**Who and why**
- A builder of special machines needs a driverless, battery-powered lifting vehicle. It drives under heavy pallets and aircraft fixtures, lifts them and carries them between stations.
- Halls are too tight for steering in and out. The vehicle must travel in any direction and turn on the spot.
- Every order differs a little, so little money may be tied up in tools. About 30 vehicles a year; a middle-priced machine.

**Load and stands**
- Payload 1000 kg, its centre up to 500 mm above the support and 100 mm off the middle.
- Loads have a flat underside at least 1.2 m square, 1200 mm above the floor, on stands that leave 1.8 m free between them.
- Pass below with 30 mm to spare, then raise the load at least 200 mm off its stand. A full lift takes at most 30 s.

**Size and mass**
- At most 1.6 m wide and 1.75 m long, over everything that sticks out.
- Own mass at most 1250 kg.

**Duty and site**
- Indoors, on concrete: 5% ramps, 4 mm sills, wheel contact points up to 10 mm out of plane.
- At least 0.5 m/s loaded, between stations.
- 12 hours on a charge, driving about half the time. The site's chargers are 48 V.

**Safety and service**
- Driverless truck rules to ISO 3691-4; hand clearances to ISO 13854 (100 mm) where the lift comes down.
- An emergency stop with the worst load lifts no wheel.
- If power fails, load and vehicle stay where they are, also on the ramp.
- A dead vehicle can be towed or lashed down from either end.
- Nobody working under the empty raised lift depends on its drive to hold it up.

# The design

**Filling 1200 mm of height**

The load sits high but rises little. I need a support that goes below 1170 mm and above 1400 mm. A lift that does all of this itself would be tall and slender. I use a low lift with a flat deck and bolt a fixed four-post carrier on top, 460 mm high with 10 mm rubber pads. An order with other stands then needs only other posts. The deck travels from 695 to 935 mm, so the pads travel from 1165 to 1405 mm. A bottom stop 60 mm lower would leave a hand only 49 mm between the deck's skirt and the scanner heads.

For the lift I compare four screw jacks with a scissor. Jacks belong under the carrier's posts, 565 mm from both centre lines, but the wheels are there. Further in, they would need guides against tilting and a common drive. A single scissor guides itself and fits a well between the wheels. Its arms are 1000 mm between end pins and work from 16.3 to 31.4 degrees.

Payload, deck and carrier weigh about 1235 kg, or 12.1 kN. A cylinder lying flat between the scissor's ends would need 12.1 / tan 16.3° = 41 kN at the bottom. Instead, two cylinders stand on the floor and push a cross tube 790 mm along the inner arms. There the deck rises 2.29 mm per mm of rod, so they need 12.1 × 2.29 = 28 kN together. With the arms' weight and friction I allow 15.2 kN each, which is 49 bar on a 63 mm bore. Hydraulics suit this: one pressure shares the load between both rods, and a check valve holds it without power. The relief valve opens at 54 bar. Higher up the leverage improves to 1.84, so the relief valve alone would let an overload through. A pressure sensor sets the limit there.

The arms are 80 × 40 × 5 tube in S355. Each inner arm bends by about 1.3 kN·m at the centre pin, and the drilled section has 17.3 cm³: 75 MPa with the load central. Off the middle, even with all of it on one side, an arm bends by at most about 3.5 kN·m: 202 MPa against a yield of 355. The rear ends are pinned; the front ends roll in channel rails. The lower rollers pull upward, so those rails need screws on both sides of the track. The scissor turns on ground 30 mm pins in dry flanged bushes.

**Going sideways**

Four steered wheels would need eight motors and would scrub the floor when they turn under a standing load. Four Mecanum wheels need four motors and change direction without turning anything. The price is small rollers under high pressure.

Loaded, the vehicle weighs 2100 kg, or 5.2 kN a wheel. The wheels are 310 mm across, with eight rollers each. A roller has a TPU tread, 10 mm thick in the middle, moulded on a grooved aluminium core. At 960 treads a year one mould pays. The rollers run on needle bearings and hardened 20 mm axles, held between two milled aluminium plates. I estimate about 10 MPa between tread and floor, roughly twice what I would give a plain drive tyre, so tread life needs a test.

A 5% ramp takes 1.03 kN and rolling drag, at an assumed 3%, 0.62 kN. That is 1.65 × 155 / 4 = 64 N·m a wheel, and about 90 N·m diagonally, where two wheels do the work. A 750 W servo motor with a 64:1 planetary reducer gives 136 N·m continuously and 272 at peak. At 3000 rpm the wheel turns at 46.9 rpm, which is 0.76 m/s. On a diagonal Mecanum wheels make that 0.76 / √2 = 0.54 m/s, where an 80:1 reducer would give only 0.43. Forwards and sideways the controller holds the vehicle to 0.61 m/s. The motor's brake holds 1.5 × 64 / 0.155 = 619 N at the floor; four hold 2.5 kN, or 1.8 kN on a diagonal.

Wheel loads stay out of the reducer. Each wheel has its own 42CrMo4 shaft in two taper roller bearings, and the reducer only turns it. The tightest spot is the reducer's key: at 272 N·m it bears 22 kN on about 96 mm², or 227 MPa. Normal driving uses about a third of that, but the peak needs a test. It also exceeds the reducer's rated 260 N·m, so the drives' current must be limited to stay below that.

On uneven concrete, four rigid wheels would leave one in the air. The front axle beam rocks 1.5 degrees each way on a 40 mm pin, 15 mm at the wheels. The rear beam is the same weldment, bolted up over two packers.

Three-point support costs stability. The tipping line runs from a rear wheel's innermost contact, 545 mm out, to the front pin, 155 mm up. At mid-length it is 272 mm out and 78 mm up. With the worst load fully raised, the common centre is about 1135 mm up and 48 mm aside: (272 − 48) / (1135 − 78) = 0.21 g sideways. In a diagonal stop, square to that line, it is about 0.17 g. A 5% ramp adds 0.05 g. Braking at 0.15 g would make 0.20 g there, which on a diagonal reaches the limit even with the deck down. The drives therefore brake at 0.10 g, which can put about 8.5 kN on one rear wheel for a moment, and ramps are still taken lowered and straight ahead. A stop from 0.61 m/s takes 0.19 m and 0.62 s; from the 0.76 m/s that the motors could reach, it takes 0.30 m and 0.78 s. The scanners' fields are set for the longer stop, and the brakes close after 0.9 s. Full speed is allowed only with the deck down; raised, the vehicle creeps at 0.1 m/s.

**Shell, deck and what they are made of**

Thirty a year means laser-cut S235 plate, sawn tube and welding. Two lengthwise girders, with bulkheads and roofs over the axle tunnels, carry the scissor and axles; thin walls close the shell. The deck is 6.35 mm plate on 60 × 60 × 4 tube. Pleated cloth bellows close the gap between chassis and deck. Pins, shafts and hubs are turned.

I buy motors, reducers, bearings, cylinders, power pack, battery, scanners and controls. Two scanners on opposite corners and safety edges all round guard the path, but the scanners still sit too high.

**Power and cables**

A 51.2 V, 120 Ah battery holds 6.1 kWh, or 512 W over 12 hours. Driving loaded takes about 500 W and the electronics perhaps 150 W. Half-time driving averages 400 W; driving all the time would not last.

Motor cables run low along the right girder and enter the axle beams near the pivot, where rocking moves them only a few millimetres. The load sensor's cable follows the scissor arms, with a loop at each pivot. Each cylinder has a hose-burst valve in its port.

For towing a dead vehicle, a key switch in the rear wall readies the brake release, and a hand switch plugged in beside it frees the brakes while it is held. Its cable is 4 m long, as someone holding a key at the rear wall would stand between tug and vehicle. The hand switch comes loose with the vehicle.

**Putting it together and getting back in**

The axles come up from below through gaps in the floor. The power pack, electrical panel and folded bellows follow. The scissor is lowered into the well and pinned, then come battery, deck, carrier, covers and doors. A wheel comes off sideways once its cover and that side's safety edge are removed, and the battery slides out through the left door.

For service, the bellows' upper collar is let down. A lever in the rear wall swings a steel prop under the deck. It is meant for the empty deck only. The narrow trenches at both ends are hard to reach through their hatches, so the electrical fittings in the end walls unscrew from outside, most with a loop of cable behind them.

**Against the brief**

- Payload 1000 kg: met by the lift as calculated, 49 bar against 54; the roller treads are to be tested.
- Any direction, turning on the spot: met, by four separately driven Mecanum wheels.
- Width 1.6 m: met, 1.444 m over the safety edges, which leaves 178 mm on each side between the stands. Length 1.75 m: met, 1.578 m over the hooks.
- Passing under 1200 mm: met, 35 mm to spare. Raising 200 mm: 205 mm as drawn; the sag of frame and treads under load must be worked out, as the pistons' stop leaves only 6 mm more.
- Full lift in 30 s: met, 117 mm of stroke at 7 mm/s is about 17 s.
- Own mass 1250 kg: met on an estimate of 1100 kg; to be weighed.
- Speed 0.5 m/s: met with the deck down, 0.61 m/s forwards and sideways and 0.54 m/s on a diagonal.
- Ramp: met for driving, at most 90 N·m against 136. Contacts 10 mm out of plane: met, as the front axle rocks 15 mm at the wheels. Sills of 4 mm: met straight ahead, as two wheels need 2 × 5.2 × 35 / 151 = 2.4 kN of the motors' 3.5 kN and the wheel's metal stays about 6 mm inside the tread circle; to be tested sideways and on a diagonal, where a roller of 34 mm radius needs about 5.2 × 16 / 30 = 2.8 kN to climb one. Two at once exceed the motors' continuous force, so the buyer must be asked whether sills can be bevelled or always crossed straight ahead.
- 12 hours: to be tested. 48 V chargers: to be tested with this lithium battery.
- No wheel lifts in a stop: to be tested, 0.10 g on the level and 0.15 g on the ramp against 0.17 g calculated in the worst direction with the load raised.
- Holding without power: met, by check valve and at least 1.8 kN of brakes against 1.03 kN on the ramp.
- Lashing: two hooks at each end, but their 20 mm stems must still be worked out for the lashing forces. Towing: met from either end, as 1.65 kN bends one hook's stem by about 1.65 × 33 / 0.785 = 69 MPa; someone walks alongside and holds the hand switch that frees the brakes.
- Safe work under the lift: met with the empty deck on its prop, where even 3 kN makes only 3000 / (2 × 3 × 20) = 25 MPa at the pivot.
- ISO 13854: to be tested. The screws of the bellows' upper clamp stop 156 mm above the chassis, and the deck's skirt 109 mm above the scanner heads, less perhaps 5 mm by which a load squeezes the stop's rubber buffers; that is to be measured.
- ISO 3691-4: missed as drawn. The scanners look out above 464 mm, over the standard's test bodies, 200 mm thick lying and 400 mm high standing. They must move below 200 mm; the rest is to be tested.
- Cost: not costed.

design.py (build123d, millimetres) builds the pieces and their assembly, and ends with product, the parts list, where each made piece names the folder of its shop programs. Its other words: bodies: what moves as one, the first standing still; joins: how the copies of a body hold; joints: a tree, each at 0 in the pose drawn; stops: copies that meet at the end of a range; loops: pins that close a linkage; couples: gears, screws, belts and cables; rolls: how it runs on the floor; cables: drawn only; order: each copy with the way it comes from, and how far; show: about six seconds of the product at work; along: threaded on before the wire is fixed; slings: cloth or cord fast to two bodies; carries: the load of its use; yearly: how many are made in a year; spec: the ratings, loads, sizes and flows of such a product; drives: what moves each axis; tools: tool points with their payload. Part 1 of 5:

FILE: design.py
"""Scissor-lift pallet transport AGV on four Mecanum wheels. +x is forward, +y is left."""

from math import acos, asin, atan2, cos, degrees, hypot, radians, sin, sqrt, tan

from build123d import *


# Stock plate
T3, T5, T6, T8, T10, T16 = 3.42, 4.76, 6.35, 7.94, 9.53, 15.88
CLEAR = {3: 3.4, 4: 4.5, 5: 5.5, 6: 6.6, 8: 9, 10: 11, 12: 13.5}  # ISO 273 medium
PITCH = {3: 0.5, 4: 0.7, 5: 0.8, 6: 1, 8: 1.25, 10: 1.5, 12: 1.75, 20: 2.5}  # ISO 261 coarse
EDGE, RING_EDGE, PIN_EDGE = 0.5, 0.3, 1  # lead-ins on turned edges
BUSH_WALL, BUSH_BEND = 2, 2  # ISO 3547 wrapped bushes; a seat's chamfer clears the bend under the flange
SUNK_HEAD = 11.2  # ISO 10642 M5

# Chassis shell
HALF = 700
CORNER = 30  # chamfer of the upright corners
FLOOR_Z = 72  # top of the base plate
TOP_Z = 464
WALL_TOP = TOP_Z - T5
INNER = HALF - T3
WALL_BEND_R = 4
END_WALL_HALF = 640
SEAM = 1.5  # gap round flush covers
RIM = (6, 16)  # flat bar under the floor that carries the safety edges
RIM_Z = FLOOR_Z - T6 - RIM[1] / 2
EDGE_SCREWS, EDGE_LEAD = (-630, -230, 230, 630), 655
EDGE_H, EDGE_RAIL, EDGE_PROUD = 23, 7, 22
WELL = (545, 462)  # half sizes of the room for the lift
TOP_OPENING = 527  # half the length of its opening in the top plate
HATCH_HALF, HATCH_IN, HATCH_OUT = 245, 556, 618
HATCH_SCREW = (607, 230)  # outside the bellows, painted over

# Sides: u runs along the wall, v is the height
AXLE_X = 460
ARCH_Z, ARCH_R = 191, 175
ARCH_FRAME_R = (158, 184)
COVER_SCREW_R, COVER_SCREW_Z = 167, 90
SLOT_H, SLOT_ROWS, SLOT_Z, SLOT_PITCH = 22, 6, 95, 45
SLOT_LONG, SLOT_SHORT, SLOT_APART = 155, 120, 150
DOOR_W, DOOR_H, DOOR_Z, DOOR_GAP = 462, 291, 255, 2
HINGE_U = (DOOR_W + DOOR_GAP) / 2
HINGE_APART, HINGE_W, HINGE_H, HINGE_T, HINGE_AXIS = 170, 56, 54, 5, 6.5
HINGE_HOLE = (18, 16)
HINGE_PAD_W = 20
LATCH_U, LATCH_Z, LATCH_W, LATCH_H, LATCH_T = -198, 298, 32, 138, 6
LATCH_LOCK, LATCH_LOCK_D = -98, 16
LATCH_SCREWS = (-35, -100)
DOOR_STOP = (20, 280)
STOP_U, FITTING_Z = 520, 405
CUP_FLANGE, CUP_BODY, CUP_WALL, CUP_DEEP, CUP_SCREW_R = 90, 72, 3, 26, 40.5
SIDE_LAMP_U, END_LAMP_U = 393, 335
LAMP, LAMP_HOLES = (112, 46, 4), (102, 36)
CORNER_SEAM_U, CORNER_COVER_Z = 590, 331
SIGHT_HOLE, SIGHT_HOLE_D = (-637, 432), 11  # onto the scanner's signal lamp
STRAP_W, STRAP_Z, STRAP_SCREW, STRAP_SCREW_Z = 38, 340, 10, (352, 430)
SCANNER_XY, SCANNER_BASE, SCANNER_Z, SCANNER_TOP = 637, 62, 398, 517
SCANNER_NOTCH, SCANNER_HOLES = 585, 40

# Ends
HOOK_Z, HOOK_D, HOOK_R = 410, 20, 24
HOOK_BOSS_D, HOOK_BOSS_PROUD, HOOK_BOSS_DEEP = 46, 3, 57
HOOK_SEAT, HOOK_THREAD, HOOK_NUT = (20.2, 42), 34, (30, 10)  # the plain shank bears in a bored seat, ahead of the thread
HOOK_DROP, HOOK_BACK, HOOK_SWEEP, HOOK_TIP = 75, 22, 190, 22
POCKET_U, POCKET_Z, POCKET_BEZEL, POCKET_BODY = 375, 235, (80, 180, 3), (56, 150, 40)
POCKET_HOLES = (68, 82)
POCKET_WINDOW_H = 166  # a pocket comes out of the wall with its antenna on
ANTENNA_CLIP, ANTENNA_CLIP_Z = (24, 46), 32  # height and depth of the clip in the left pocket
READER, READER_Z, READER_HOLES, READER_RECESS = (90, 90, 12), 309, 28, (36, 0.6)
READER_LEAD_DROP = 30
SOCKET_Z, CHARGE_BEZEL, CHARGE_BODY, CHARGE_HOLES = 151, (120, 64, 3), (92, 44, 40), (106, 50)
CHARGE_POLE, PENDANT_U, PENDANT_D, PENDANT_FLANGE, PENDANT_HOLES = 20, 173, 30, 62, 53

# Two trays sink the rear wall's controls behind its face
TRAY_RELIEF, TRAY_GAP = 2, 0.3  # at their corners
CONTROL_TRAY, PROP_TRAY = (280, 180, 40), (180, 180, 66)  # inside width and height, depth
CONTROL_PLATE, CONTROL_WINDOW, CONTROL_HOLES = (266, 166), (230, 130), (248, 148)
MAIN_SWITCH, RESET_BUTTON, BRAKE_SWITCH, TOWING_SOCKET = (0, -25), (-85, 40), (85, 40), (11, 40)  # on the control plate

# Frame inside the shell
GIRDER_Y = WELL[1]
HOOK_U = GIRDER_Y + T6 / 2
TUNNEL = 110  # half the room for an axle beam
ROOF_Z = 280
WHEEL_WELL = (160, 472)  # half length, inner edge; open to the side, so that a wheel pulls straight off
PARTITION_X = 268
MOTOR_WINDOW = (165, 160, 130, 90)  # y, z, width, height
PASSAGE = (570, 385, 60, 94)  # cable way through a girder: x, z, width, height
BATTERY_WAYS, BMS_WAY, BATTERY_WAY_Z = (548, 574), 522, 365  # through the partitions; on the right they take the edges' leads, and unused ones vent the bays
CONTACT_PITCH, CONTACT_CLAMP = 10, 11  # contact blocks behind a button, and their two clamps from its middle
LOOP_WAY = (605, FITTING_Z + CONTACT_CLAMP)  # through the partitions, for the brake release loop
GROMMET, FLOOR_GROMMET = (20, 14, 24), (14, 6, 17)  # hole, bore, flange
RELEASE_AT = (240, 392)  # pull knob of the lowering valve, behind the right door
PANEL_WAYS, PANEL_WAY = (96, 422), (420, 32)  # heights and size of the cable slots under and over the panel
POWER_WAY = (244, 250, 36, 220)  # x, z, width, height
WAY_R, TRIM_T, TRIM_LAP = 15, 1.5, 2.5  # corners of the cable ways, and the trim on their edges
KEEL_TOP = 145
BATTERY, BATTERY_Y, BATTERY_RAIL_X, SMALL_TUBE = (420, 480, 225), 170, 150, (40, 40, 3)
BATTERY_RAIL, BATTERY_THREAD = (20, 35), 14
SLIDE_T, SLIDE_SCREWS, SLIDE_SINK = 6, (200, 410, 620), 1  # polyethylene strips on the rails
BATTERY_OUT, BATTERY_RIB = 230, 8  # drawn so far, its rib meets the catch, with its weight still over the rails
CATCH, CATCH_HOLES = (120, 44), 80
BATTERY_Z = FLOOR_Z + BATTERY_RAIL[1] + SLIDE_T
BATTERY_EAR = BATTERY_Y + BATTERY[1] + 18
PACK_Y, PACK_FEET, MOUNT_H = -290, (240, 160), 20
PANEL, PANEL_Z, PANEL_HOLES = (440, 280), 255, (420, 260)
REST_POST, REST_POST_D, REST_POST_HOLE = (500, 85), 40, 16
PROP_AT, PROP_L, PROP_REST_Y = (-450, 220, 320), 465, -215  # service prop, worked by a lever in the rear wall
PROP_LIFT = 50
PROP_SHAFT_D, PROP_PIN_D, PROP_LEVER, PROP_LEVER_W = 20, 6, 100, 40
TRAY_Z = PROP_AT[2] - PROP_LEVER / 2
PROP_SEAT_D, PROP_SPIGOT = 56, (30, 16, 20)  # the spigot enters the prop: root, tip, length
PLUNGER_D, PLUNGER_PITCH, PLUNGER_THREAD, PLUNGER_PIN, PLUNGER_TRAVEL = 16, 1.5, 26, 8, 8
BUFFER_D, BUFFER_H, BUFFER_Y = 50, 20, 400
DISTRIBUTOR_X, DISTRIBUTOR_HOLES, PORT_PITCH = 562, 270, 18
DRAW_WIRE_X, DRAW_WIRE_HOLES = -504, 76
BAY_Y = -650  # on the floor just inside the right door: the standby battery between the two edge evaluators
EVALUATOR, EVALUATOR_X, EVALUATOR_HOLES = (40, 64, 22), 160, 80
STANDBY, STANDBY_HOLES = (56, 130, 70), 144
CAMERA, CAMERA_HOLES, CAMERA_WINDOW = (56, 70, 50), 86, 40  # looks down through the middle of the floor

# Axle beam and wheel module
WHEEL_R = 155
WHEEL_Y = 600
ROCK = 1.5  # degrees each way, 15 mm at the wheels
BEAM_HALF, BEAM_Z = 96, (62, 241.5)
BEAM_END_H, BEAM_END_T = 200, 15.5  # faced from 15.88
HOUSING_Y = 498  # outer face of the bearing housing; a module's z starts here and points outward
HOUSING_FLANGE, HOUSING_L, HOUSING_PILOT, HOUSING_BOLTS = (192, 14), 118, 150, 171
BEAM_END_Y = HOUSING_Y - HOUSING_FLANGE[1] - BEAM_END_T
AXLE_PIN_D, AXLE_BUSH = 40, (40, 44, 26, 52)
AXLE_SHIM = (50, 3)  # a pack at each end of the pivot; rings are added or left out to suit a tunnel that is welded to +-2
KEEPER, KEEPER_BITE, KEEPER_HOLES = (80, 30), 6, 50
AXLE_PIN_L = 2 * (TUNNEL + T8) + 24
TAPER = (50, 90, 21.75, 20, 17)  # ISO 355 bearing 30210: bore, outside, width, inner ring, outer ring
BEARING_A, BEARING_B = -14, -93.5  # backs of the inner rings
SEAL = (70, 90, 10)  # DIN 3760
REDUCER_PILOT, REDUCER_BOLTS, REDUCER_SHAFT, REDUCER_L, REDUCER_FLANGE = 110, 130, 25, 135, 15
MOTOR_SIDE, MOTOR_PILOT, MOTOR_BOLTS, MOTOR_SHAFT, MOTOR_L = 80, 70, 90, 19, 165
MOTOR_SOCKETS = (-37, -127)  # power and brake, encoder
GEAR_RATIO = 64
REDUCER_THREAD, HUB_THREAD, NUT_PITCH = 16, 18, 1.5
WHEEL_BORE, KEY = 45, (14, 9, 56)  # DIN 6885
KEY_DEPTH, HUB_KEYWAY = 5.5, 26.3

ROLLERS, ROLLER_CIRCLE, ROLLER_HALF = 8, 121, 80  # the next roller takes the load before it reaches a tread's end
TREAD_END_R, TREAD_NOSE = 22.3, 2
CORE_D, CORE_END_D, CORE_FLAT, CORE_HOLE = 48, 32, 25, 22
CORE_GROOVES, CORE_GROOVE_W = ((43, 32), (38, 49), (33, 66)), 3  # diameter and start; they key the tread
NEEDLE = (20, 26, 20)  # ISO 3245 bearing HK2020, sealed
THRUST_D, THRUST_T, THRUST_SPIGOT, RACE_T, ROLLER_PLAY = 30, 2, 5, 1, 0.3
SEAT_FACE = ROLLER_HALF + THRUST_T + ROLLER_PLAY + RACE_T  # along a roller, from its middle to the floor of its pocket
SLOT_FLOOR, AXLE_PLAY, HEAD_SEAT, AXLE_THREAD = SEAT_FACE + 6, 0.1, 98, 18
AXLE_HALF = SLOT_FLOOR - AXLE_PLAY / 2
ROLLER_POCKET, AXLE_SLOT, HEAD_POCKET = 68, NEEDLE[0] + AXLE_PLAY, 18  # widths; all three are open to the rim
PLATE_Z, PLATE_T, PLATE_D = 50, 25, 294
HUB_D, HUB_PILOT, HUB_BOLTS, HUB_SEAT, HUB_RECESS = 110, 70, 90, 100, 58
DOWEL, DOWEL_AT, DOWEL_PLAY, PILOT_PLAY = (10, 35), (-HUB_BOLTS / 2, 0), 0.02, 0.06  # ISO 2338; one for each plate, in the same hole of the hub
HUB_HALF = PLATE_Z + PLATE_T + 1
WHEEL_Z = WHEEL_Y - HOUSING_Y
HUB_START = WHEEL_Z - HUB_HALF
KEY_Z = HUB_START + HUB_SEAT / 2
END_WASHER = (55, 12)  # spans the hub's bore and clamps the hub to the shaft's shoulder

# Deck, bellows and carrier
DECK_HALF, DECK_Z, SKIRT_H = 690, 850, 69
DECK_UNDER = DECK_Z - T6
DECK_PLUG_AT, DECK_PLUG = (0, -40), (14, 18, 4)  # hole, head, height
DECK_TUBE, DECK_RIB_X = (60, 60, 4), 170
DECK_RING = WELL[0] + DECK_TUBE[0] / 2
BELLOWS_TOP = DECK_UNDER - DECK_TUBE[1]
FABRIC, FOLD_R, CREST = 1, 1, 595
FACET_R = 550  # where the facets of the corners run out to a point
CRESTS = (489, 536, 608, 686, 762)
VALLEYS = ((556, TOP_Z + 10), (558, 514), (564, 572), (570, 648), (570, 726), (558, BELLOWS_TOP - FABRIC / 2))
HEM = 612  # where the flanks of the lowest fold, which lies flat, would meet
CLAMP_BAR, CLAMP_LIP, CLAMP_SCREWS = (25, 5, 1050), 3, (-510, -170, 170, 510)
COLLAR_STRIP = (30, 8)
RING_OUT = WELL[0] + DECK_TUBE[0]
# The lower collar is screwed inside the valleys, the upper one outside the crests; for service the upper one is let down
LOWER_CLAMP_R, UPPER_CLAMP_R = TOP_OPENING + CLAMP_BAR[0] / 2, RING_OUT + COLLAR_STRIP[0] - CLAMP_BAR[0] / 2
CARRIER_HALF, CARRIER_Z, CARRIER_TUBE, POST_TUBE = 595, 1310, (60, 70, 4), (60, 60, 4)
POST_XY = CARRIER_HALF - CARRIER_TUBE[0] / 2
FOOT, FOOT_BOLTS = 150, 116
FOOT_RIB, FOOT_RIB_APART, GUSSET, GUSSET_INSET, PAD_T = (40, 44), 40, 80, 8, 10
PALLET_SENSOR_Y, PALLET_SENSOR, PALLET_SENSOR_HOLES = -340, (140, 76, 30), 108
PALLET_SENSOR_SCREWS = 100
CABLE_HOLE_D, CABLE_HOLE_IN = 12, 36  # through foot and deck, at the inner corner of a post

# Scissor
ARM, ARM_OVER, ARM_TUBE = 1000, 36, (40, 80, 5)
PIN_D, BUSH = 30, (30, 34, 16, 42)
BOSS_D, BOSS_L = 48, 46
BUSHED = BOSS_L + 2 * BUSH_WALL  # a boss or roller over the flanges of its two bushes
PLAY = 0.5  # each side, between welded parts
SHIM = 2  # a pack on each side of a bushed eye; rings go from one to the other to suit the welded widths
INNER_Y = 290
OUTER_Y = INNER_Y + BOSS_L / 2 + SHIM + PLAY + BUSHED / 2
TRACK_Y = 2 * OUTER_Y - INNER_Y
TRACK_ROLLER_D, RAIL, RAIL_L, RAIL_IN = 83, (100, 50, 10), 220, 4
TRACK, TRACK_DEEP = 84, 32  # milled between the channel's flanges
RAIL_FLANGE = (RAIL[0] - TRACK) / 2
RAIL_FOOT, RAIL_SCREW_ROWS, RAIL_SCREW_PITCH = (-27, 68), (-15, 57), 122  # a row on each side, as the lower rollers pull up
RAIL_RISE = T10 + RAIL_FLANGE + TRACK_ROLLER_D / 2  # from a rail's seat to its roller's axis
PIVOT_X, PIVOT_Z = -490, ROOF_Z + RAIL_RISE
UPPER_Z = DECK_UNDER - T10 - RAIL_RISE
LOWER_BY, RAISE_BY = 155, 85  # lowered, the deck leaves room for a hand over the scanners
ANGLE, ANGLE_LOW, ANGLE_HIGH = (degrees(asin((UPPER_Z - PIVOT_Z + lift) / ARM)) for lift in (0, -LOWER_BY, RAISE_BY))
ROLLER_LOW, ROLLER_HIGH = (PIVOT_X + ARM * cos(radians(a)) for a in (ANGLE_LOW, ANGLE_HIGH))
RAIL_X = 419  # the lower rails' screws come out between the inner bulkhead and the axle's buffers
CROSS_TUBE, CROSS_AT, PUSH_TUBE = (60, 60, 4), 130, (80, 80, 6)
PUSH_AT, PUSH_DROP = 790, 75
CYLINDER_Y, CYLINDER_FOOT = 62, (-55, 170)
BORE, ROD, BARREL, CLOSED, EYE_D, EYE_W, NECK = 63, 35, 75, 425, 60, 35, 34
OIL_PORTS, PORT_D = (66, 312), 16.7  # G 3/8
STOP_TUBE = 35  # the pistons meet it 6 mm over the top of the lift, so that no oil pressure strains the arms
LUG_HOLE, LUG_R = PIN_D + 0.3, 31
FORK = BUSHED / 2 + PLAY + SHIM  # half the gap between the lugs of a fixed pivot
EYE_FORK = EYE_W / 2 + 0.5
CIRCLIP = (28.6, 1.5, 1.6)  # DIN 471 30 x 1.5: groove diameter, ring, groove width
PIN_END, PIN_HEAD, PIN_RELIEF = 3, (38, 4), (31.4, 2)
PIN_SEAT, PIN_PRESS, PIN_LEAD = 32, 0.02, 4  # a stub pin's journal passes its boss untouched
SWITCH_LEAD = 12  # a limit switch senses its roller 12 mm ahead; it is set by screwing it in or out
PIN_KEEPER, PIN_BITE, PIN_KEEPER_HOLES = (54, 16), 4, 32  # after DIN 15058

# Electrical panel
DRIVE, DRIVE_U, DRIVE_Z, DRIVE_HOLES = (40, 130, 100), (24, 76, 128, 180), 215, 144
CONTACTOR_U, CONTACTOR_Z, CONTACTOR_HOLES = (-110, -35), 205, 84
FUSE_U, FUSE_HOLES = -185, 110
DIN_RAIL_U, DIN_RAIL_L, DIN_RAIL_Z = -54, 298, 345
BOARD, BOARD_AT, BOARD_HOLES, STANDOFF = (100, 90, 1.6), (148, 342), (92, 82), 10
BRAKE_PLUGS = [(x, -33) for x in (-30, -10, 10, 30)]
SUPPLY_PLUG, LAMP_PLUG, VALVE_PLUG, PUMP_PLUG = [(x, 33) for x in (-30, -10, 10, 30)]
INPUT_PLUG, RELEASE_PLUG, BRAKE_RAIL_PLUG, LIFT_RAIL_PLUG, PLUG_H = (-42, 0), (44, -22), (30, 2), (44, 22), 7


# ---------------------------------------------------------------- shared features

UP = (Align.CENTER, Align.CENTER, Align.MIN)
DOWN = (Align.CENTER, Align.CENTER, Align.MAX)
BOTH = (-1, 1)


def grid(across, high, at=(0, 0)):
    return [(at[0] + a * across / 2, at[1] + b * high / 2) for a in BOTH for b in BOTH]


def circle_of(diameter, count, start=0, at=(0, 0)):
    turns = [radians(start + 360 * k / count) for k in range(count)]
    return [(at[0] + diameter / 2 * cos(t), at[1] + diameter / 2 * sin(t)) for t in turns]


def quarter(point, k):
    """A point in plan after k quarter turns about the vehicle's centre."""
    x, y = point
    return [(x, y), (-y, x), (-x, -y), (y, -x)][k % 4]


def holes(points, d):
    with Locations(*points):
        Circle(d / 2, mode=Mode.SUBTRACT)


def windows(points, width, height, radius=0):
    with Locations(*points):
        if radius:
            RectangleRounded(width, height, radius, mode=Mode.SUBTRACT)
        else:
            Rectangle(width, height, mode=Mode.SUBTRACT)


def span(x0, x1, y0, y1, mode=Mode.ADD):
    with Locations(((x0 + x1) / 2, (y0 + y1) / 2)):
        Rectangle(abs(x1 - x0), abs(y1 - y0), mode=mode)


def block(x0, x1, y0, y1, z0, z1, mode=Mode.ADD):
    with Locations(((x0 + x1) / 2, (y0 + y1) / 2, (z0 + z1) / 2)):
        Box(abs(x1 - x0), abs(y1 - y0), abs(z1 - z0), mode=mode)


def rounds(d, z0, z1, points=((0, 0),), mode=Mode.ADD):
    with Locations(*[(x, y, (z0 + z1) / 2) for x, y in points]):
        Cylinder(d / 2, abs(z1 - z0), mode=mode)


def bores(d, z0, z1, points=((0, 0),)):
    rounds(d, z0, z1, points, Mode.SUBTRACT)


def stairs(steps, inside=False, edge=EDGE):
    """Radius and z along turned steps (diameter, from, to); open edges are chamfered."""
    points, way = [], 1 if inside else -1
    for k, (d, z0, z1) in enumerate(steps):
        for z, into, next_to in ((z0, 1, k - 1), (z1, -1, k + 1)):
            drop = way * (steps[next_to][0] - d) / 2 if 0 <= next_to < len(steps) else 10
            if d and drop > 2 * edge:
                points += [(d / 2 + way * edge, z), (d / 2, z + into * edge)][::into]
            else:
                points.append((d / 2, z))
    return points


def half_section(outside, inside=None, edge=EDGE, mouth=None):
    """The section that a turned piece is revolved from; mouth: the bore's own chamfer."""
    inside = inside or [(0, outside[0][1], outside[-1][2])]
    with BuildSketch(Plane.XZ) as section:
        Polygon(*stairs(outside, False, edge), *stairs(inside, True, mouth or edge)[::-1], align=None)
    return section.sketch


def tube_section(size):
    """Hollow section to EN 10219: width, height, wall."""
    with BuildSketch() as section:
        RectangleRounded(size[0], size[1], 1.5 * size[2])
        RectangleRounded(size[0] - 2 * size[2], size[1] - 2 * size[2], 0.5 * size[2], mode=Mode.SUBTRACT)
    return section.sketch


def tube(size, length):
    """A sawn tube along z about its middle."""
    with BuildPart() as part:
        extrude(tube_section(size), amount=length / 2, both=True)
    return part.part


def arch(radius, bottom, u=0, mode=Mode.ADD):
    with Locations((u, ARCH_Z)):
        with BuildSketch(mode=Mode.PRIVATE) as shape:
            with BuildLine():
                Polyline((-radius, 0), (-radius, bottom - ARCH_Z), (radius, bottom - ARCH_Z), (radius, 0))
                ThreePointArc((radius, 0), (0, radius), (-radius, 0))
            make_face()
        add(shape.sketch, mode=mode)


def bent_band(corners, radius, thickness):
    """The section of a bent sheet whose middle runs through the corners."""
    corners, middle = [Vector(corner) for corner in corners], radius + thickness / 2
    legs = [(b - a).normalized() for a, b in zip(corners, corners[1:])]
    lefts = [leg.rotate(Axis.Z, 90) for leg in legs]
    with BuildSketch() as band:
        with BuildLine():
            for side in (thickness / 2, -thickness / 2):
                last = corners[0] + lefts[0] * side
                for k, corner in enumerate(corners[1:-1]):
                    back = middle * tan(radians(legs[k].get_angle(legs[k + 1])) / 2)
                    start, end = corner - legs[k] * back + lefts[k] * side, corner + legs[k + 1] * back + lefts[k + 1] * side
                    Line(last, start)
                    TangentArc(start, end, tangent=legs[k])
                    last = end
                Line(last, corners[-1] + lefts[-1] * side)
            for end, left in ((corners[0], lefts[0]), (corners[-1], lefts[-1])):
                Line(end + left * thickness / 2, end - left * thickness / 2)
        make_face()
    return band.sketch


# ---------------------------------------------------------------- chassis weldment

PACK_HOLES = grid(*PACK_FEET, (0, PACK_Y))
BAY_UNITS = [("Edge evaluator", s * EVALUATOR_X, EVALUATOR_HOLES) for s in (1, -1)] + [("Standby battery", 0, STANDBY_HOLES)]
READER_SCREWS, PENDANT_SCREWS = circle_of(READER_HOLES, 2, 135), circle_of(PENDANT_HOLES, 3)
CLAMP_HOLES = [quarter((u, -LOWER_CLAMP_R), k) for k in range(4) for u in CLAMP_SCREWS]
COVER_HOLES = [(s * COVER_SCREW_R, COVER_SCREW_Z) for s in BOTH] + circle_of(2 * COVER_SCREW_R, 8, 0, (0, ARCH_Z))[1:4]
HINGE_Z = [DOOR_Z + s * HINGE_APART / 2 for s in BOTH]
WALL_HINGE_HOLES, DOOR_HINGE_HOLES = ([(HINGE_U + way * HINGE_HOLE[0], z + s * HINGE_HOLE[1]) for z in HINGE_Z for s in BOTH] for way in (1, -1))
POCKET_SCREWS = [(s * POCKET_HOLES[0] / 2, v * POCKET_HOLES[1]) for s in BOTH for v in (-1, 0, 1)]
KEEPER_Z = WHEEL_R + AXLE_PIN_D / 2 - KEEPER_BITE + KEEPER[1] / 2
PIN_KEEPER_Y = PIN_BITE - PIN_D / 2 - PIN_KEEPER[1] / 2
LUG_SCREWS = [(s * PIN_KEEPER_HOLES / 2, PIN_KEEPER_Y) for s in BOTH]
RAIL_HOLES = [(s * RAIL_SCREW_PITCH / 2, y) for s in BOTH for y in RAIL_SCREW_ROWS]
CATCH_Z = BATTERY_Z + BATTERY[2] + 2
CATCH_SCREWS = [(s * CATCH_HOLES / 2, CATCH_Z + CATCH[1] - 14) for s in BOTH]
WALL_INSET = T3 / 2 * tan(radians(22.5))
WALL_CORNER = [(HALF - CORNER - WALL_INSET, T3 / 2), (HALF - T3 / 2, T3 - CORNER - WALL_INSET), (HALF - T3 / 2, T3 + END_WALL_HALF - HALF)]


def floor_plate(x0, x1):
    """The floor between two lines across it; the axles come up from below through the gaps between its plates."""
    with BuildSketch() as outline:
        span(x0, x1, -HALF, HALF)
        windows(grid(2 * AXLE_X, 2 * HALF), 2 * WHEEL_WELL[0], 2 * (HALF - WHEEL_WELL[1]), 8)
    return outline.sketch


def make_base_plate():
    with BuildPart() as plate:
        with BuildSketch():
            add(floor_plate(TUNNEL - AXLE_X, AXLE_X - TUNNEL))
            holes(PACK_HOLES, CLEAR[8])
            holes([(0, 0)], CAMERA_WINDOW)
            holes(circle_of(CAMERA_HOLES, 2), 4)
            for _, x, apart in BAY_UNITS:
                holes(circle_of(apart, 2, at=(x, BAY_Y)), 4)
        extrude(amount=T6)
    return plate.part


def make_end_floor():
    with BuildPart() as plate:
        with BuildSketch():
            add(floor_plate(AXLE_X + TUNNEL, HALF))
            holes([(EDGE_LEAD, s * EDGE_LEAD) for s in BOTH], FLOOR_GROMMET[0])
        extrude(amount=T6)
    return plate.part


# From, to and holes along its wall
RIMS = {
    "End rim": (-HALF, HALF, (*EDGE_SCREWS, -EDGE_LEAD)),
    "Side rim": (WHEEL_WELL[0] - AXLE_X, AXLE_X - WHEEL_WELL[0], EDGE_SCREWS[1:3]),
    "Corner rim": (AXLE_X + WHEEL_WELL[0], HALF - RIM[0], (EDGE_SCREWS[3], EDGE_LEAD)),
}


def rim(name):
    start, end, drilled = RIMS[name]
    with BuildPart() as bar:
        block(start, end, -RIM[1] / 2, RIM[1] / 2, 0, RIM[0])
        bores(CLEAR[5], 0, RIM[0], [(u, 0) for u in drilled])
    return bar.part


def make_end_rim():
    return rim("End rim")


def make_side_rim():
    return rim("Side rim")


def make_corner_rim():
    return rim("Corner rim")


def bulkhead(inner):
    with BuildPart() as plate:
        with BuildSketch():
            span(-GIRDER_Y, GIRDER_Y, FLOOR_Z, ROOF_Z - T8)
            holes([(0, WHEEL_R)], AXLE_PIN_D + 0.3)
            if inner:
                windows([(s * MOTOR_WINDOW[0], MOTOR_WINDOW[1]) for s in BOTH], *MOTOR_WINDOW[2:], 20)
                holes([(s * KEEPER_HOLES / 2, KEEPER_Z) for s in BOTH], 8)
        extrude(amount=T8)
    return plate.part


def make_inner_bulkhead():
    return bulkhead(True)


def make_outer_bulkhead():
    return bulkhead(False)


def make_keel():
    x, z = CYLINDER_FOOT
    end = AXLE_X - TUNNEL - T8
    with BuildPart() as keel:
        with BuildSketch():
            span(-end, end, FLOOR_Z, KEEL_TOP)
            with Locations((x, z)):
                Circle(LUG_R)
            span(x, x + LUG_R, KEEL_TOP, z)
            Polygon((x - 110, KEEL_TOP), (x, KEEL_TOP), (x - LUG_R * sin(radians(30)), z + LUG_R * cos(radians(30))), align=None)
            holes([(x, z)], LUG_HOLE)
            holes([(x + u, z + v) for u, v in LUG_SCREWS], 6)
        extrude(amount=T10)
    return keel.part


def girder_outline():
    with BuildSketch() as outline:
        span(-INNER, INNER, FLOOR_Z, WALL_TOP)
        for s in BOTH:
            span(s * AXLE_X - TUNNEL, s * AXLE_X + TUNNEL, FLOOR_Z, ROOF_Z - T8, Mode.SUBTRACT)
            windows([(s * PASSAGE[0], PASSAGE[1])], *PASSAGE[2:], WAY_R)
            windows([(s * HALF, HOOK_Z)], 2 * HOOK_BOSS_DEEP + 4, HOOK_BOSS_D + 0.2)
            windows([(s * (HALF - HOOK_BOSS_DEEP - 15), HOOK_Z)], 30, 64, 6)  # room for the hook's nut
    return outline.sketch


def make_right_girder():
    with BuildPart() as girder:
        with BuildSketch():
            add(girder_outline())
            windows([(0, z) for z in PANEL_WAYS], *PANEL_WAY, WAY_R)
            windows([(s * POWER_WAY[0], POWER_WAY[1]) for s in BOTH], *POWER_WAY[2:], WAY_R)
            holes(grid(*PANEL_HOLES, (0, PANEL_Z)), 5)
            holes([RELEASE_AT], 6)
        extrude(amount=T6)
    return girder.part


def make_left_girder():
    with BuildPart() as girder:
        with BuildSketch():
            add(girder_outline())
            windows([(0, FLOOR_Z)], BATTERY[0] + 30, 2 * (BATTERY_Z + BATTERY[2] + 12 - FLOOR_Z), 20)
            holes(CATCH_SCREWS, 6)
        extrude(amount=T6)
    return girder.part


def roof(front):
    with BuildPart() as plate:
        with BuildSketch():
            span(AXLE_X - TUNNEL - T8, AXLE_X + TUNNEL + T8, -GIRDER_Y, GIRDER_Y)
            holes([(AXLE_X, s * BUFFER_Y) for s in BOTH], 10 if front else CLEAR[8])
            holes([(DISTRIBUTOR_X, s * DISTRIBUTOR_HOLES / 2) for s in BOTH], 4)
            if front:
                holes([(RAIL_X + x, s * (TRACK_Y + y)) for x, y in RAIL_HOLES for s in BOTH], 8)
            else:
                holes([(-PROP_AT[0], -PROP_REST_Y)], 10)
                holes([(-DRAW_WIRE_X, s * DRAW_WIRE_HOLES / 2) for s in BOTH], 4)
        extrude(amount=T8)
    return plate.part


def make_front_roof():
    return roof(True)


def make_rear_roof():
    return roof(False)


def lug(rise, back, ahead, heel=5, toe=5):
    """A pivot lug about its pin, with its foot at y = -rise; its flanks rise from heel and toe to touch the eye."""
    ends = Vector(-back, heel - rise), Vector(ahead, toe - rise)
    touches = [(end.normalized() * LUG_R).rotate(Axis.Z, s * degrees(acos(LUG_R / end.length))) for s, end in zip(BOTH, ends)]
    with BuildPart() as plate:
        with BuildSketch():
            with BuildLine():
                Polyline(touches[0], ends[0], (-back, -rise), (ahead, -rise), ends[1], touches[1])
                ThreePointArc(touches[1], (0, LUG_R), touches[0])
            make_face()
            holes([(0, 0)], LUG_HOLE)
            holes(LUG_SCREWS, 6)
        extrude(amount=T10)
    return plate.part


def make_chassis_lug():
    """It reaches from bulkhead to bulkhead, as it takes the cylinders' thrust."""
    return lug(RAIL_RISE, PIVOT_X + AXLE_X + TUNNEL + T8, TUNNEL + T8 - AXLE_X - PIVOT_X, 12, 12)


REST_POST_L = DECK_UNDER - LOWER_BY - BUFFER_H - ROOF_Z


def make_rest_post():
    with BuildPart() as post:
        Cylinder(REST_POST_D / 2, REST_POST_L, align=UP)
        bores(10, REST_POST_L - REST_POST_HOLE, REST_POST_L)
    return post.part


PROP_HEEL = SMALL_TUBE[1] / 2
PROP_FORK = SMALL_TUBE[0] / 2 + 0.5
PROP_STOP_TOP = 45  # over the pivot
PROP_WALL = HALF - PROP_TRAY[2] + PROP_AT[0]  # along the shaft, from the prop to the floor of its tray
LEVER_Z = PROP_WALL + PLAY + PLUNGER_THREAD - T10
PROP_SHAFT = (-PROP_FORK - T10 - 4, LEVER_Z + T10 + 8)


def make_prop():
    """Along z from its pivot."""
    with BuildPart() as prop:
        with BuildSketch(Plane.XY.offset(-PROP_HEEL)):
            add(tube_section(SMALL_TUBE))
        extrude(amount=PROP_HEEL + PROP_L)
        for plane, d in ((Plane.YZ, PROP_SHAFT_D + 0.1), (Plane.XZ, PROP_PIN_D)):
            with Locations(plane):
                bores(d, -SMALL_TUBE[0], SMALL_TUBE[0])
    return prop.part


def make_prop_lug():
    foot = ROOF_Z - PROP_AT[2]
    with BuildPart() as plate:
        with BuildSketch():
            Polygon((-PROP_HEEL, foot), (32, foot), (24, 14), (-8, PROP_STOP_TOP), (-PROP_HEEL, PROP_STOP_TOP), align=None)
            holes([(0, 0)], PROP_SHAFT_D + 0.4)
        extrude(amount=T10)
    return plate.part


def make_prop_stop():
    with BuildPart() as stop:
        with BuildSketch():
            span(-PROP_FORK - T10, PROP_FORK + T10, PROP_HEEL + 2, PROP_STOP_TOP)
        extrude(amount=T6)
    return stop.part


def make_prop_shaft():
    with BuildPart() as shaft:
        revolve(half_section([(PROP_SHAFT_D, *PROP_SHAFT)], edge=PIN_EDGE), axis=Axis.Z)
        with Locations(Plane.XZ):
            bores(PROP_PIN_D, -PROP_SHAFT_D, PROP_SHAFT_D)
    return shaft.part


def make_prop_lever():
    """Its plunger locks into the floor of its tray with the prop down, and with the prop up."""
    with BuildPart() as lever:
        with BuildSketch():
            with Locations((-PROP_LEVER / 2, 0)):
                SlotCenterToCenter(PROP_LEVER, PROP_LEVER_W)
            holes([(0, 0)], PROP_SHAFT_D + 0.2)
            holes([(-PROP_LEVER, 0)], PLUNGER_D)
        extrude(amount=T10)
    return lever.part


BATTERY_RAIL_Y = (BATTERY_Y - SMALL_TUBE[0], INNER - 10)
BATTERY_RAIL_MID = sum(BATTERY_RAIL_Y) / 2
RAIL_THREADS = [(6, BATTERY_EAR)] + [(5, y) for y in SLIDE_SCREWS]


def make_battery_rail():
    with BuildPart() as rail:
        Box(*BATTERY_RAIL, BATTERY_RAIL_Y[1] - BATTERY_RAIL_Y[0])
        for d, y in RAIL_THREADS:
            with Locations(Plane((0, BATTERY_RAIL[1] / 2, y - BATTERY_RAIL_MID), z_dir=(0, 1, 0))):
                bores(d, -BATTERY_THREAD, 0)
    return rail.part


def make_slide_strip():
    with BuildPart() as strip:
        block(-BATTERY_RAIL[0] / 2, BATTERY_RAIL[0] / 2, BATTERY_Y + 6, BATTERY_RAIL_Y[1], 0, SLIDE_T)
        bores(CLEAR[6], 0, SLIDE_T, [(0, BATTERY_EAR)])
        with Locations(*[(0, y, SLIDE_T) for y in SLIDE_SCREWS]):
            CounterSinkHole(CLEAR[5] / 2, SUNK_HEAD / 2 + SLIDE_SINK, counter_sink_angle=90)
    return strip.part


def make_battery_catch():
    """It stops the battery and holds it down; it is unscrewed once a trolley stands under the battery."""
    with BuildPart() as catch:
        with BuildSketch():
            with Locations((0, CATCH_Z + CATCH[1] / 2)):
                RectangleRounded(*CATCH, 3)
            holes(CATCH_SCREWS, CLEAR[6])
        extrude(amount=T6)
    return catch.part


def make_battery_stop():
    return tube(SMALL_TUBE, 2 * BATTERY_RAIL_X + SMALL_TUBE[0] + 20)


def make_partition():
    with BuildPart() as plate:
        with BuildSketch():
            span(GIRDER_Y + T6, INNER, FLOOR_Z, WALL_TOP)
            holes([(y, BATTERY_WAY_Z) for y in (*BATTERY_WAYS, BMS_WAY)] + [LOOP_WAY], GROMMET[0])
        extrude(amount=T3)
    return plate.part


def side_wall_cutouts():
    with BuildSketch() as cuts:
        for s in BOTH:
            arch(ARCH_R + SEAM, FLOOR_Z, s * AXLE_X)
            with Locations((s * STOP_U, FITTING_Z)):
                Circle(CUP_BODY / 2 + 0.25)
            with Locations(*circle_of(2 * CUP_SCREW_R, 4, 45, (s * STOP_U, FITTING_Z)), *grid(*LAMP_HOLES, (s * SIDE_LAMP_U, FITTING_Z))):
                Circle(3 / 2)
            with Locations((s * SIDE_LAMP_U, FITTING_Z)):
                Circle(7)  # for the lamp's lead
        with Locations((0, DOOR_Z)):
            RectangleRounded(DOOR_W + 2 * DOOR_GAP, DOOR_H + 2 * DOOR_GAP, 3)
        with Locations(*WALL_HINGE_HOLES):
            Circle(CLEAR[5] / 2)
    return cuts.sketch


def make_side_wall():
    corners = [(-u, w) for u, w in WALL_CORNER[::-1]] + WALL_CORNER
    with BuildPart() as wall:
        with BuildSketch(Plane.XZ.offset(-WALL_TOP)):
            add(bent_band(corners, WALL_BEND_R, T3))
        extrude(amount=WALL_TOP - FLOOR_Z)
        extrude(side_wall_cutouts(), amount=T3, dir=(0, 0, 1), mode=Mode.SUBTRACT)
        block(-HALF, -CORNER_SEAM_U, CORNER_COVER_Z - SEAM, TOP_Z, T3, -HALF, Mode.SUBTRACT)  # the scanner's corner
    return wall.part


def make_arch_frame():
    with BuildPart() as frame:
        with BuildSketch():
            arch(ARCH_FRAME_R[1], FLOOR_Z)
            arch(ARCH_FRAME_R[0], FLOOR_Z, mode=Mode.SUBTRACT)
            holes(COVER_HOLES, 4)
        extrude(amount=T5)
    return frame.part


def make_door_stop():
    with BuildPart() as strip:
        with BuildSketch():
            RectangleRounded(*DOOR_STOP, 2)
        extrude(amount=T3)
    return strip.part


def make_hinge_pad():
    """Welded behind wall or door, it gives a hinge's screws their thread."""
    with BuildPart() as pad:
        with BuildSketch():
            RectangleRounded(HINGE_PAD_W, HINGE_H, 2)
            holes([(0, s * HINGE_HOLE[1]) for s in BOTH], 5)
        extrude(amount=T6)
    return pad.part


def make_corner_strap():
    """Laps a seam of the corner cover from behind; the cover lies over its +x half."""
    with BuildPart() as strap:
        with BuildSketch():
            span(-STRAP_W / 2, STRAP_W / 2, STRAP_Z, WALL_TOP)
            holes([(STRAP_SCREW, z) for z in STRAP_SCREW_Z], 4)
        extrude(amount=T5)
    return strap.part


def make_scanner_shelf():
    out, back = INNER - T5, CORNER_SEAM_U - STRAP_W / 2 + 10
    with BuildPart() as shelf:
        with BuildSketch():
            Polygon((back, out), (back, SCANNER_XY), (SCANNER_XY - 30, SCANNER_XY - 30), (out, SCANNER_XY - 30), (out, out - CORNER), (out - CORNER, out), align=None)
            holes(circle_of(SCANNER_HOLES, 2, 135, (SCANNER_XY, SCANNER_XY)), CLEAR[5])
            holes([(SCANNER_XY, SCANNER_XY)], 14)
        extrude(amount=T5)
    return shelf.part


def end_wall_outline():
    with BuildSketch() as outline:
        span(-END_WALL_HALF, END_WALL_HALF, FLOOR_Z, WALL_TOP)
        for s in BOTH:
            holes([(s * HOOK_U, HOOK_Z)], HOOK_BOSS_D + 0.2)
            holes([(s * END_LAMP_U, FITTING_Z)], 14)
            holes(grid(*LAMP_HOLES, (s * END_LAMP_U, FITTING_Z)), 3)
    return outline.sketch


def make_front_wall():
    with BuildPart() as wall:
        with BuildSketch():
            add(end_wall_outline())
            for s in BOTH:
                windows([(s * POCKET_U, POCKET_Z)], POCKET_BODY[0] + 1, POCKET_WINDOW_H, 3)
                holes([(s * POCKET_U + u, POCKET_Z + v) for u, v in POCKET_SCREWS], 3)
            with Locations((0, READER_Z)):
                holes([(0, -READER_LEAD_DROP)], 20)
                holes(READER_SCREWS, 3)
            windows([(0, SOCKET_Z)], CHARGE_BODY[0] + 1, CHARGE_BODY[1] + 1, 3)
            holes(grid(*CHARGE_HOLES, (0, SOCKET_Z)), 3)
            with Locations((PENDANT_U, SOCKET_Z)):
                holes([(0, 0)], PENDANT_D + 0.5)
                holes(PENDANT_SCREWS, 3)
        extrude(amount=T3)
    return wall.part


TRAYS = {"Control tray": (0, CONTROL_TRAY), "Prop tray": (-PROP_AT[1] - PROP_LEVER / 2, PROP_TRAY)}


def make_rear_wall():
    with BuildPart() as wall:
        with BuildSketch():
            add(end_wall_outline())
            for u, size in TRAYS.values():
                windows([(u, TRAY_Z)], *size[:2], 3)
        extrude(amount=T3)
    return wall.part


def tray(size, cutouts):
    """Its floor lies on z = 0; its four sides are folded up, and their edges are welded to the inside of the wall."""
    width, height, depth = size
    with BuildPart() as part:
        for plane, inside, length in ((Plane.XZ, width, height), (Plane.YZ, height, width)):
            side = (inside + T3) / 2
            with BuildSketch(plane):
                add(bent_band([(-side, depth), (-side, T3 / 2), (side, T3 / 2), (side, depth)], WALL_BEND_R, T3))
            extrude(amount=length / 2 - WALL_BEND_R - TRAY_RELIEF, both=True)
            with BuildSketch(plane):
                for s in BOTH:
                    span(s * inside / 2, s * (inside / 2 + T3), T3 + WALL_BEND_R + TRAY_RELIEF, depth)
            extrude(amount=length / 2 - TRAY_GAP, both=True)
        extrude(cutouts, amount=T3, dir=(0, 0, 1), mode=Mode.SUBTRACT)
    return part.part


def control_tray_cutouts():
    with BuildSketch() as cuts:
        RectangleRounded(*CONTROL_WINDOW, 10)
        with Locations(*grid(*CONTROL_HOLES)):
            Circle(4 / 2)
    return cuts.sketch


def prop_tray_cutouts():
    """The shaft's bearing, and the plunger's holes for prop down and prop up."""
    _, prop_down, prop_up, shaft = grid(PROP_LEVER, PROP_LEVER)
    with BuildSketch() as cuts:
        with Locations(shaft):
            Circle((PROP_SHAFT_D + 0.6) / 2)
        with Locations(prop_down, prop_up):
            Circle((PLUNGER_PIN + 0.4) / 2)
    return cuts.sketch


def make_control_tray():
    return tray(CONTROL_TRAY, control_tray_cutouts())


def make_prop_tray():
    return tray(PROP_TRAY, prop_tray_cutouts())


def make_control_plate():
    """It comes out with its switches, which are wired outside the vehicle."""
    with BuildPart() as plate:
        with BuildSketch():
            RectangleRounded(*CONTROL_PLATE, 4)
            holes(grid(*CONTROL_HOLES), CLEAR[4])
            holes([MAIN_SWITCH, RESET_BUTTON, BRAKE_SWITCH, TOWING_SOCKET], 22.3)  # IEC 60947-5-1 panel hole
        extrude(amount=T3)
    return plate.part


HOOK_SEAT_END = HOOK_BOSS_PROUD - HOOK_SEAT[1]
HOOK_BOSS = [(HOOK_BOSS_D, -HOOK_BOSS_DEEP, HOOK_BOSS_PROUD)], [(HOOK_D, -HOOK_BOSS_DEEP, HOOK_SEAT_END), (HOOK_SEAT[0], HOOK_SEAT_END, HOOK_BOSS_PROUD)]


def make_hook_boss():
    with BuildPart() as boss:
        revolve(half_section(*HOOK_BOSS), axis=Axis.Z)
    return boss.part


def make_top_plate():
    far = 2 * SCANNER_XY - 59
    with BuildPart() as plate:
        with BuildSketch() as outline:
            Rectangle(2 * HALF, 2 * HALF)
            chamfer(outline.vertices(), CORNER)
            windows([(0, 0)], 2 * TOP_OPENING, 2 * WELL[1], 10)
            windows(circle_of(HATCH_IN + HATCH_OUT, 2), HATCH_OUT - HATCH_IN + 2 * SEAM, 2 * (HATCH_HALF + SEAM), 3)
            for s in BOTH:  # the scanners look out of two corners
                notch = [(SCANNER_NOTCH, HALF), (SCANNER_NOTCH, far - SCANNER_NOTCH), (far - SCANNER_NOTCH, SCANNER_NOTCH), (HALF, SCANNER_NOTCH), (HALF, HALF)]
                Polygon(*[(s * x, s * y) for x, y in notch], align=None, mode=Mode.SUBTRACT)
            holes(CLAMP_HOLES, 4)
        extrude(amount=T5)
    return plate.part


def make_hatch_tab():
    with BuildPart() as tab:
        with BuildSketch():
            RectangleRounded(26, 70, 3)
            holes([(0, -20)], 5)
        extrude(amount=T6)
    return tab.part


# ---------------------------------------------------------------- covers and fittings of the chassis


def make_hatch():
    screws = [(HATCH_SCREW[0], s * HATCH_SCREW[1]) for s in BOTH]
    with BuildPart() as hatch:
        with BuildSketch():
            with Locations(((HATCH_IN + HATCH_OUT) / 2, 0)):
                RectangleRounded(HATCH_OUT - HATCH_IN, 2 * HATCH_HALF, 2)
        extrude(amount=T5)
        with Locations(*[(x, y, T5) for x, y in screws]):
            CounterSinkHole(CLEAR[5] / 2, SUNK_HEAD / 2, counter_sink_angle=90)
    return hatch.part

def make_wheel_cover():
    with BuildPart() as cover:
        with BuildSketch():
            arch(ARCH_R, FLOOR_Z + SEAM)
            span(SEAM - WHEEL_WELL[0], WHEEL_WELL[0] - SEAM, RIM_Z - RIM[1] / 2, FLOOR_Z + SEAM)  # this tongue backs the safety edge
            for row in range(SLOT_ROWS):
                with Locations(*[(u, SLOT_Z + row * SLOT_PITCH) for u in ((0,) if row % 2 else (-SLOT_APART / 2, SLOT_APART / 2))]):
                    SlotOverall(SLOT_LONG if row % 2 else SLOT_SHORT, SLOT_H, mode=Mode.SUBTRACT)
            holes(COVER_HOLES, CLEAR[4])
        extrude(amount=T3)
    return cover.part


def make_corner_cover():
    (u1, w1), (u2, w2), (u3, w3) = WALL_CORNER
    with BuildPart() as cover:
        with BuildSketch(Plane.XZ.offset(-WALL_TOP)):
            add(bent_band([(-u3, w3 + SEAM), (-u2, w2), (-u1, w1), (-CORNER_SEAM_U - SEAM, w1)], WALL_BEND_R, T3))
        extrude(amount=WALL_TOP - CORNER_COVER_Z)
        bores(CLEAR[4], 0, T3, [(-CORNER_SEAM_U - STRAP_SCREW, z) for z in STRAP_SCREW_Z])
        bores(SIGHT_HOLE_D, 0, T3, [SIGHT_HOLE])
        with Locations(*[Plane((-u3, z, w3 + STRAP_SCREW), z_dir=(1, 0, 0)) for z in STRAP_SCREW_Z]):
            Cylinder(CLEAR[4] / 2, T3, mode=Mode.SUBTRACT)
    return cover.part


def make_door():
    with BuildPart() as door:
        with BuildSketch():
            with Locations((0, DOOR_Z)):
                RectangleRounded(DOOR_W, DOOR_H, 2)
            holes(DOOR_HINGE_HOLES, CLEAR[5])
            holes([(LATCH_U, LATCH_Z)], 20.5)
            holes([(LATCH_U, LATCH_Z + v) for v in LATCH_SCREWS], CLEAR[4])
        extrude(amount=T3)
    return door.part


def make_latch_cam():
    with BuildPart() as cam:
        with BuildSketch():
            with Locations((-16, 0)):
                SlotCenterToCenter(32, 20)
            windows([(0, 0)], 8.2, 8.2)  # on the latch's 8 mm square
        extrude(amount=T3)
    return cam.part


HOOK_START = -HOOK_BOSS_DEEP - HOOK_NUT[1] - 3
HOOK_STEM = HOOK_BOSS_PROUD - HOOK_START


def make_hook():
    """x runs out of the wall, y up."""
    with BuildPart() as hook:
        with BuildLine():
            leg = Line((HOOK_START, 0), (HOOK_START + HOOK_STEM, 0))
            for turn, straight in ((-HOOK_DROP, HOOK_BACK), (HOOK_SWEEP, HOOK_TIP)):
                start, heading = leg @ 1, leg % 1
                centre = start + heading.rotate(Axis.Z, 90 if turn > 0 else -90) * HOOK_R
                bend = ThreePointArc(*[centre + (start - centre).rotate(Axis.Z, turn * share) for share in (0, 0.5, 1)])
                leg = Line(bend @ 1, bend @ 1 + heading.rotate(Axis.Z, turn) * straight)
        with BuildSketch(Plane.YZ.offset(HOOK_START)):
            Circle(HOOK_D / 2)
        sweep()
    return hook.part


STOP_CUP = [(CUP_BODY, -CUP_DEEP, 0), (CUP_FLANGE, 0, CUP_WALL)], [(22.3, -CUP_DEEP, CUP_WALL - CUP_DEEP), (CUP_BODY - 2 * CUP_WALL, CUP_WALL - CUP_DEEP, CUP_WALL)]


def make_stop_cup():
    with BuildPart() as cup:
        revolve(half_section(*STOP_CUP), axis=Axis.Z)
        bores(CLEAR[3], 0, CUP_WALL, circle_of(2 * CUP_SCREW_R, 4, 45))
    return cup.part


ANTENNA_AT = (0, 3 - POCKET_BODY[1] / 2, -18)


def make_antenna_pocket():
    with BuildPart() as pocket:
        with BuildSketch():
            RectangleRounded(*POCKET_BEZEL[:2], 3)
            holes(POCKET_SCREWS, CLEAR[3])
        extrude(amount=POCKET_BEZEL[2])
        with BuildSketch():
            RectangleRounded(*POCKET_BODY[:2], 5)
        extrude(amount=-POCKET_BODY[2])
        with BuildSketch(Plane.XY.offset(POCKET_BEZEL[2])):
            RectangleRounded(POCKET_BODY[0] - 6, POCKET_BODY[1] - 6, 2)
        extrude(amount=-POCKET_BODY[2], mode=Mode.SUBTRACT)
        with Locations(Plane(ANTENNA_AT, z_dir=(0, 1, 0))):
            Cylinder(8.4 / 2, 8, mode=Mode.SUBTRACT)
    return pocket.part


def make_antenna_clip():
    """It steadies the antenna; z = 0 is the pocket's floor."""
    with BuildPart() as clip:
        with BuildSketch():
            RectangleRounded(POCKET_BODY[0] - 6.6, ANTENNA_CLIP[0], 2)
        extrude(amount=ANTENNA_CLIP[1])
        chamfer(clip.edges().group_by(Axis.Z)[-1], 1)
        block(-4.2, 4.2, -ANTENNA_CLIP[0], ANTENNA_CLIP[0], 0, POCKET_BODY[2] + ANTENNA_AT[2] + 1.2, Mode.SUBTRACT)
    return clip.part


def make_panel():
    with BuildPart() as panel:
        with BuildSketch():
            with Locations((0, PANEL_Z)):
                RectangleRounded(*PANEL, 4)
            holes(grid(*PANEL_HOLES, (0, PANEL_Z)), CLEAR[5])
            holes(GEAR_HOLES + DIN_RAIL_HOLES, 4)
            holes(grid(*BOARD_HOLES, BOARD_AT), 3)
        extrude(amount=T6)
    return panel.part


GEAR_HOLES = [(u, z + s * apart / 2) for us, z, apart in ((DRIVE_U, DRIVE_Z, DRIVE_HOLES), (CONTACTOR_U, CONTACTOR_Z, CONTACTOR_HOLES), ((FUSE_U,), CONTACTOR_Z, FUSE_HOLES)) for u in us for s in BOTH]
DIN_RAIL_HOLES = [(DIN_RAIL_U + s * (DIN_RAIL_L / 2 - 8), DIN_RAIL_Z) for s in BOTH]


def make_output_board():
    with BuildPart() as board:
        with BuildSketch():
            Rectangle(*BOARD[:2])
            holes(grid(*BOARD_HOLES), 3.2)
        extrude(amount=BOARD[2])
    return board.part


# ---------------------------------------------------------------- axle beam


def make_beam_web():
    with BuildPart() as web:
        with BuildSketch():
            span(-BEAM_END_Y, BEAM_END_Y, BEAM_Z[0], BEAM_Z[1] - T8)
            holes([(0, WHEEL_R)], PIVOT_TUBE[0][0][0] + 0.3)
            windows([(s * MOTOR_WINDOW[0], MOTOR_WINDOW[1]) for s in BOTH], *MOTOR_WINDOW[2:], 20)
        extrude(amount=T8)
    return web.part


def make_beam_top():
    with BuildPart() as plate:
        with BuildSketch():
            Rectangle(2 * BEAM_HALF, 2 * BEAM_END_Y)
            holes([(0, s * BUFFER_Y) for s in BOTH], 8)
        extrude(amount=T8)
    return plate.part


def make_beam_bottom():
    with BuildPart() as plate:
        with BuildSketch():
            Rectangle(2 * BEAM_HALF, 2 * BEAM_END_Y)
            holes([(0, s * MOTOR_WINDOW[0]) for s in BOTH], 12.5)  # drains
        extrude(amount=T5)
    return plate.part


HOUSING_HOLES = circle_of(HOUSING_BOLTS, 4, 33) + circle_of(HOUSING_BOLTS, 4, 57)  # in the corners, clear of the beam's walls


def make_beam_end():
    with BuildPart() as plate:
        with BuildSketch():
            RectangleRounded(2 * BEAM_HALF + 8, BEAM_END_H, 4)
            holes([(0, 0)], HOUSING_PILOT)
            holes(HOUSING_HOLES, 10)
        extrude(amount=BEAM_END_T)
    return plate.part


PIVOT_HALF = TUNNEL - PLAY / 2 - AXLE_SHIM[1] - BUSH_WALL
PIVOT_TUBE = [(90, -PIVOT_HALF, PIVOT_HALF)], [(AXLE_BUSH[1], -PIVOT_HALF, 30 - PIVOT_HALF), (42, 30 - PIVOT_HALF, PIVOT_HALF - 30), (AXLE_BUSH[1], PIVOT_HALF - 30, PIVOT_HALF)]


def make_pivot_tube():
    """Its thick wall keeps the welds' heat from the bush seats."""
    with BuildPart() as part:
        revolve(half_section(*PIVOT_TUBE, mouth=BUSH_BEND), axis=Axis.Z)
    return part.part


AXLE_PIN = [(AXLE_PIN_D, -AXLE_PIN_L + 18, 18)]
KEEPER_SLOT = T8 + 0.4


def make_axle_pin():
    """z = 0 is the face of the inner bulkhead."""
    with BuildPart() as pin:
        revolve(half_section(AXLE_PIN, edge=PIN_EDGE), axis=Axis.Z)
        block(-AXLE_PIN_D, AXLE_PIN_D, AXLE_PIN_D / 2 - KEEPER_BITE, AXLE_PIN_D, 0, KEEPER_SLOT, Mode.SUBTRACT)
    return pin.part


def make_keeper():
    with BuildPart() as keeper:
        with BuildSketch():
            RectangleRounded(*KEEPER, 3)
            holes([(s * KEEPER_HOLES / 2, 0) for s in BOTH], CLEAR[8])
        extrude(amount=T8)
    return keeper.part


PACKER = [(BUFFER_D, 0, ROOF_Z - T8 - BEAM_Z[1])], [(CLEAR[12], 0, ROOF_Z - T8 - BEAM_Z[1])]


def make_axle_packer():
    """Faced to the gap that its vehicle has, with all four wheels on the floor."""
    with BuildPart() as packer:
        revolve(half_section(*PACKER), axis=Axis.Z)
    return packer.part


# ---------------------------------------------------------------- wheel module

CUP_A, CUP_B = BEARING_A - TAPER[2], BEARING_B + TAPER[2]  # shoulders for the outer rings
CUP_SEAT, CONE_SEAT = TAPER[1] - 0.03, TAPER[0] + 0.02  # N7 and m6
ORING_Z = 5.6 - HOUSING_L
HOUSING = (
    [(HOUSING_PILOT - 2, -HOUSING_L, -32), (HOUSING_PILOT - 0.3, -32, -HOUSING_FLANGE[1]), (HOUSING_FLANGE[0], -HOUSING_FLANGE[1], 0)],
    [(REDUCER_PILOT, -HOUSING_L, ORING_Z), (CUP_SEAT, ORING_Z, CUP_B), (80, CUP_B, CUP_A), (CUP_SEAT, CUP_A, 0)],
)
REDUCER_HOLES = circle_of(REDUCER_BOLTS, 4, 45)


def make_bearing_housing():
    with BuildPart() as housing:
        revolve(half_section(*HOUSING), axis=Axis.Z)
        bores(CLEAR[10], -HOUSING_FLANGE[1], 0, HOUSING_HOLES)
        bores(8, -HOUSING_L, REDUCER_THREAD - HOUSING_L, REDUCER_HOLES)
    return housing.part


SHAFT_END, SHAFT_NOSE = -107, HUB_START + HUB_SEAT - 1
SHAFT_RELIEF = (BEARING_B - 1.5, BEARING_B + 1.5)
SPLINE_Z, SHAFT_KEYWAY = SHAFT_END + 36, (8, 15.8)  # DIN 6885 keyway for the reducer's shaft
WHEEL_SHAFT = (
    [(TAPER[0], SHAFT_END, SHAFT_RELIEF[0]), (TAPER[0] - 2, *SHAFT_RELIEF), (CONE_SEAT, SHAFT_RELIEF[1], BEARING_A), (60, BEARING_A, BEARING_A + 3), (SEAL[0], BEARING_A + 3, HUB_START), (WHEEL_BORE - 0.02, HUB_START, SHAFT_NOSE)],
    [(REDUCER_SHAFT, SHAFT_END, SPLINE_Z), (33, SPLINE_Z, SPLINE_Z + 10), (REDUCER_SHAFT - 1, SPLINE_Z + 10, SPLINE_Z + 16), (0, SPLINE_Z + 16, SHAFT_NOSE - 28), (12, SHAFT_NOSE - 28, SHAFT_NOSE)],
)


def make_wheel_shaft():
    with BuildPart() as shaft:
        revolve(half_section(*WHEEL_SHAFT), axis=Axis.Z)
        with BuildSketch(Plane((WHEEL_BORE / 2 - KEY_DEPTH, 0, KEY_Z), x_dir=(0, 0, 1), z_dir=(1, 0, 0))):
            SlotOverall(KEY[2], KEY[0])
        extrude(amount=KEY[1], mode=Mode.SUBTRACT)
        block(0, SHAFT_KEYWAY[1], -SHAFT_KEYWAY[0] / 2, SHAFT_KEYWAY[0] / 2, SHAFT_END, SPLINE_Z + 1, Mode.SUBTRACT)
    return shaft.part
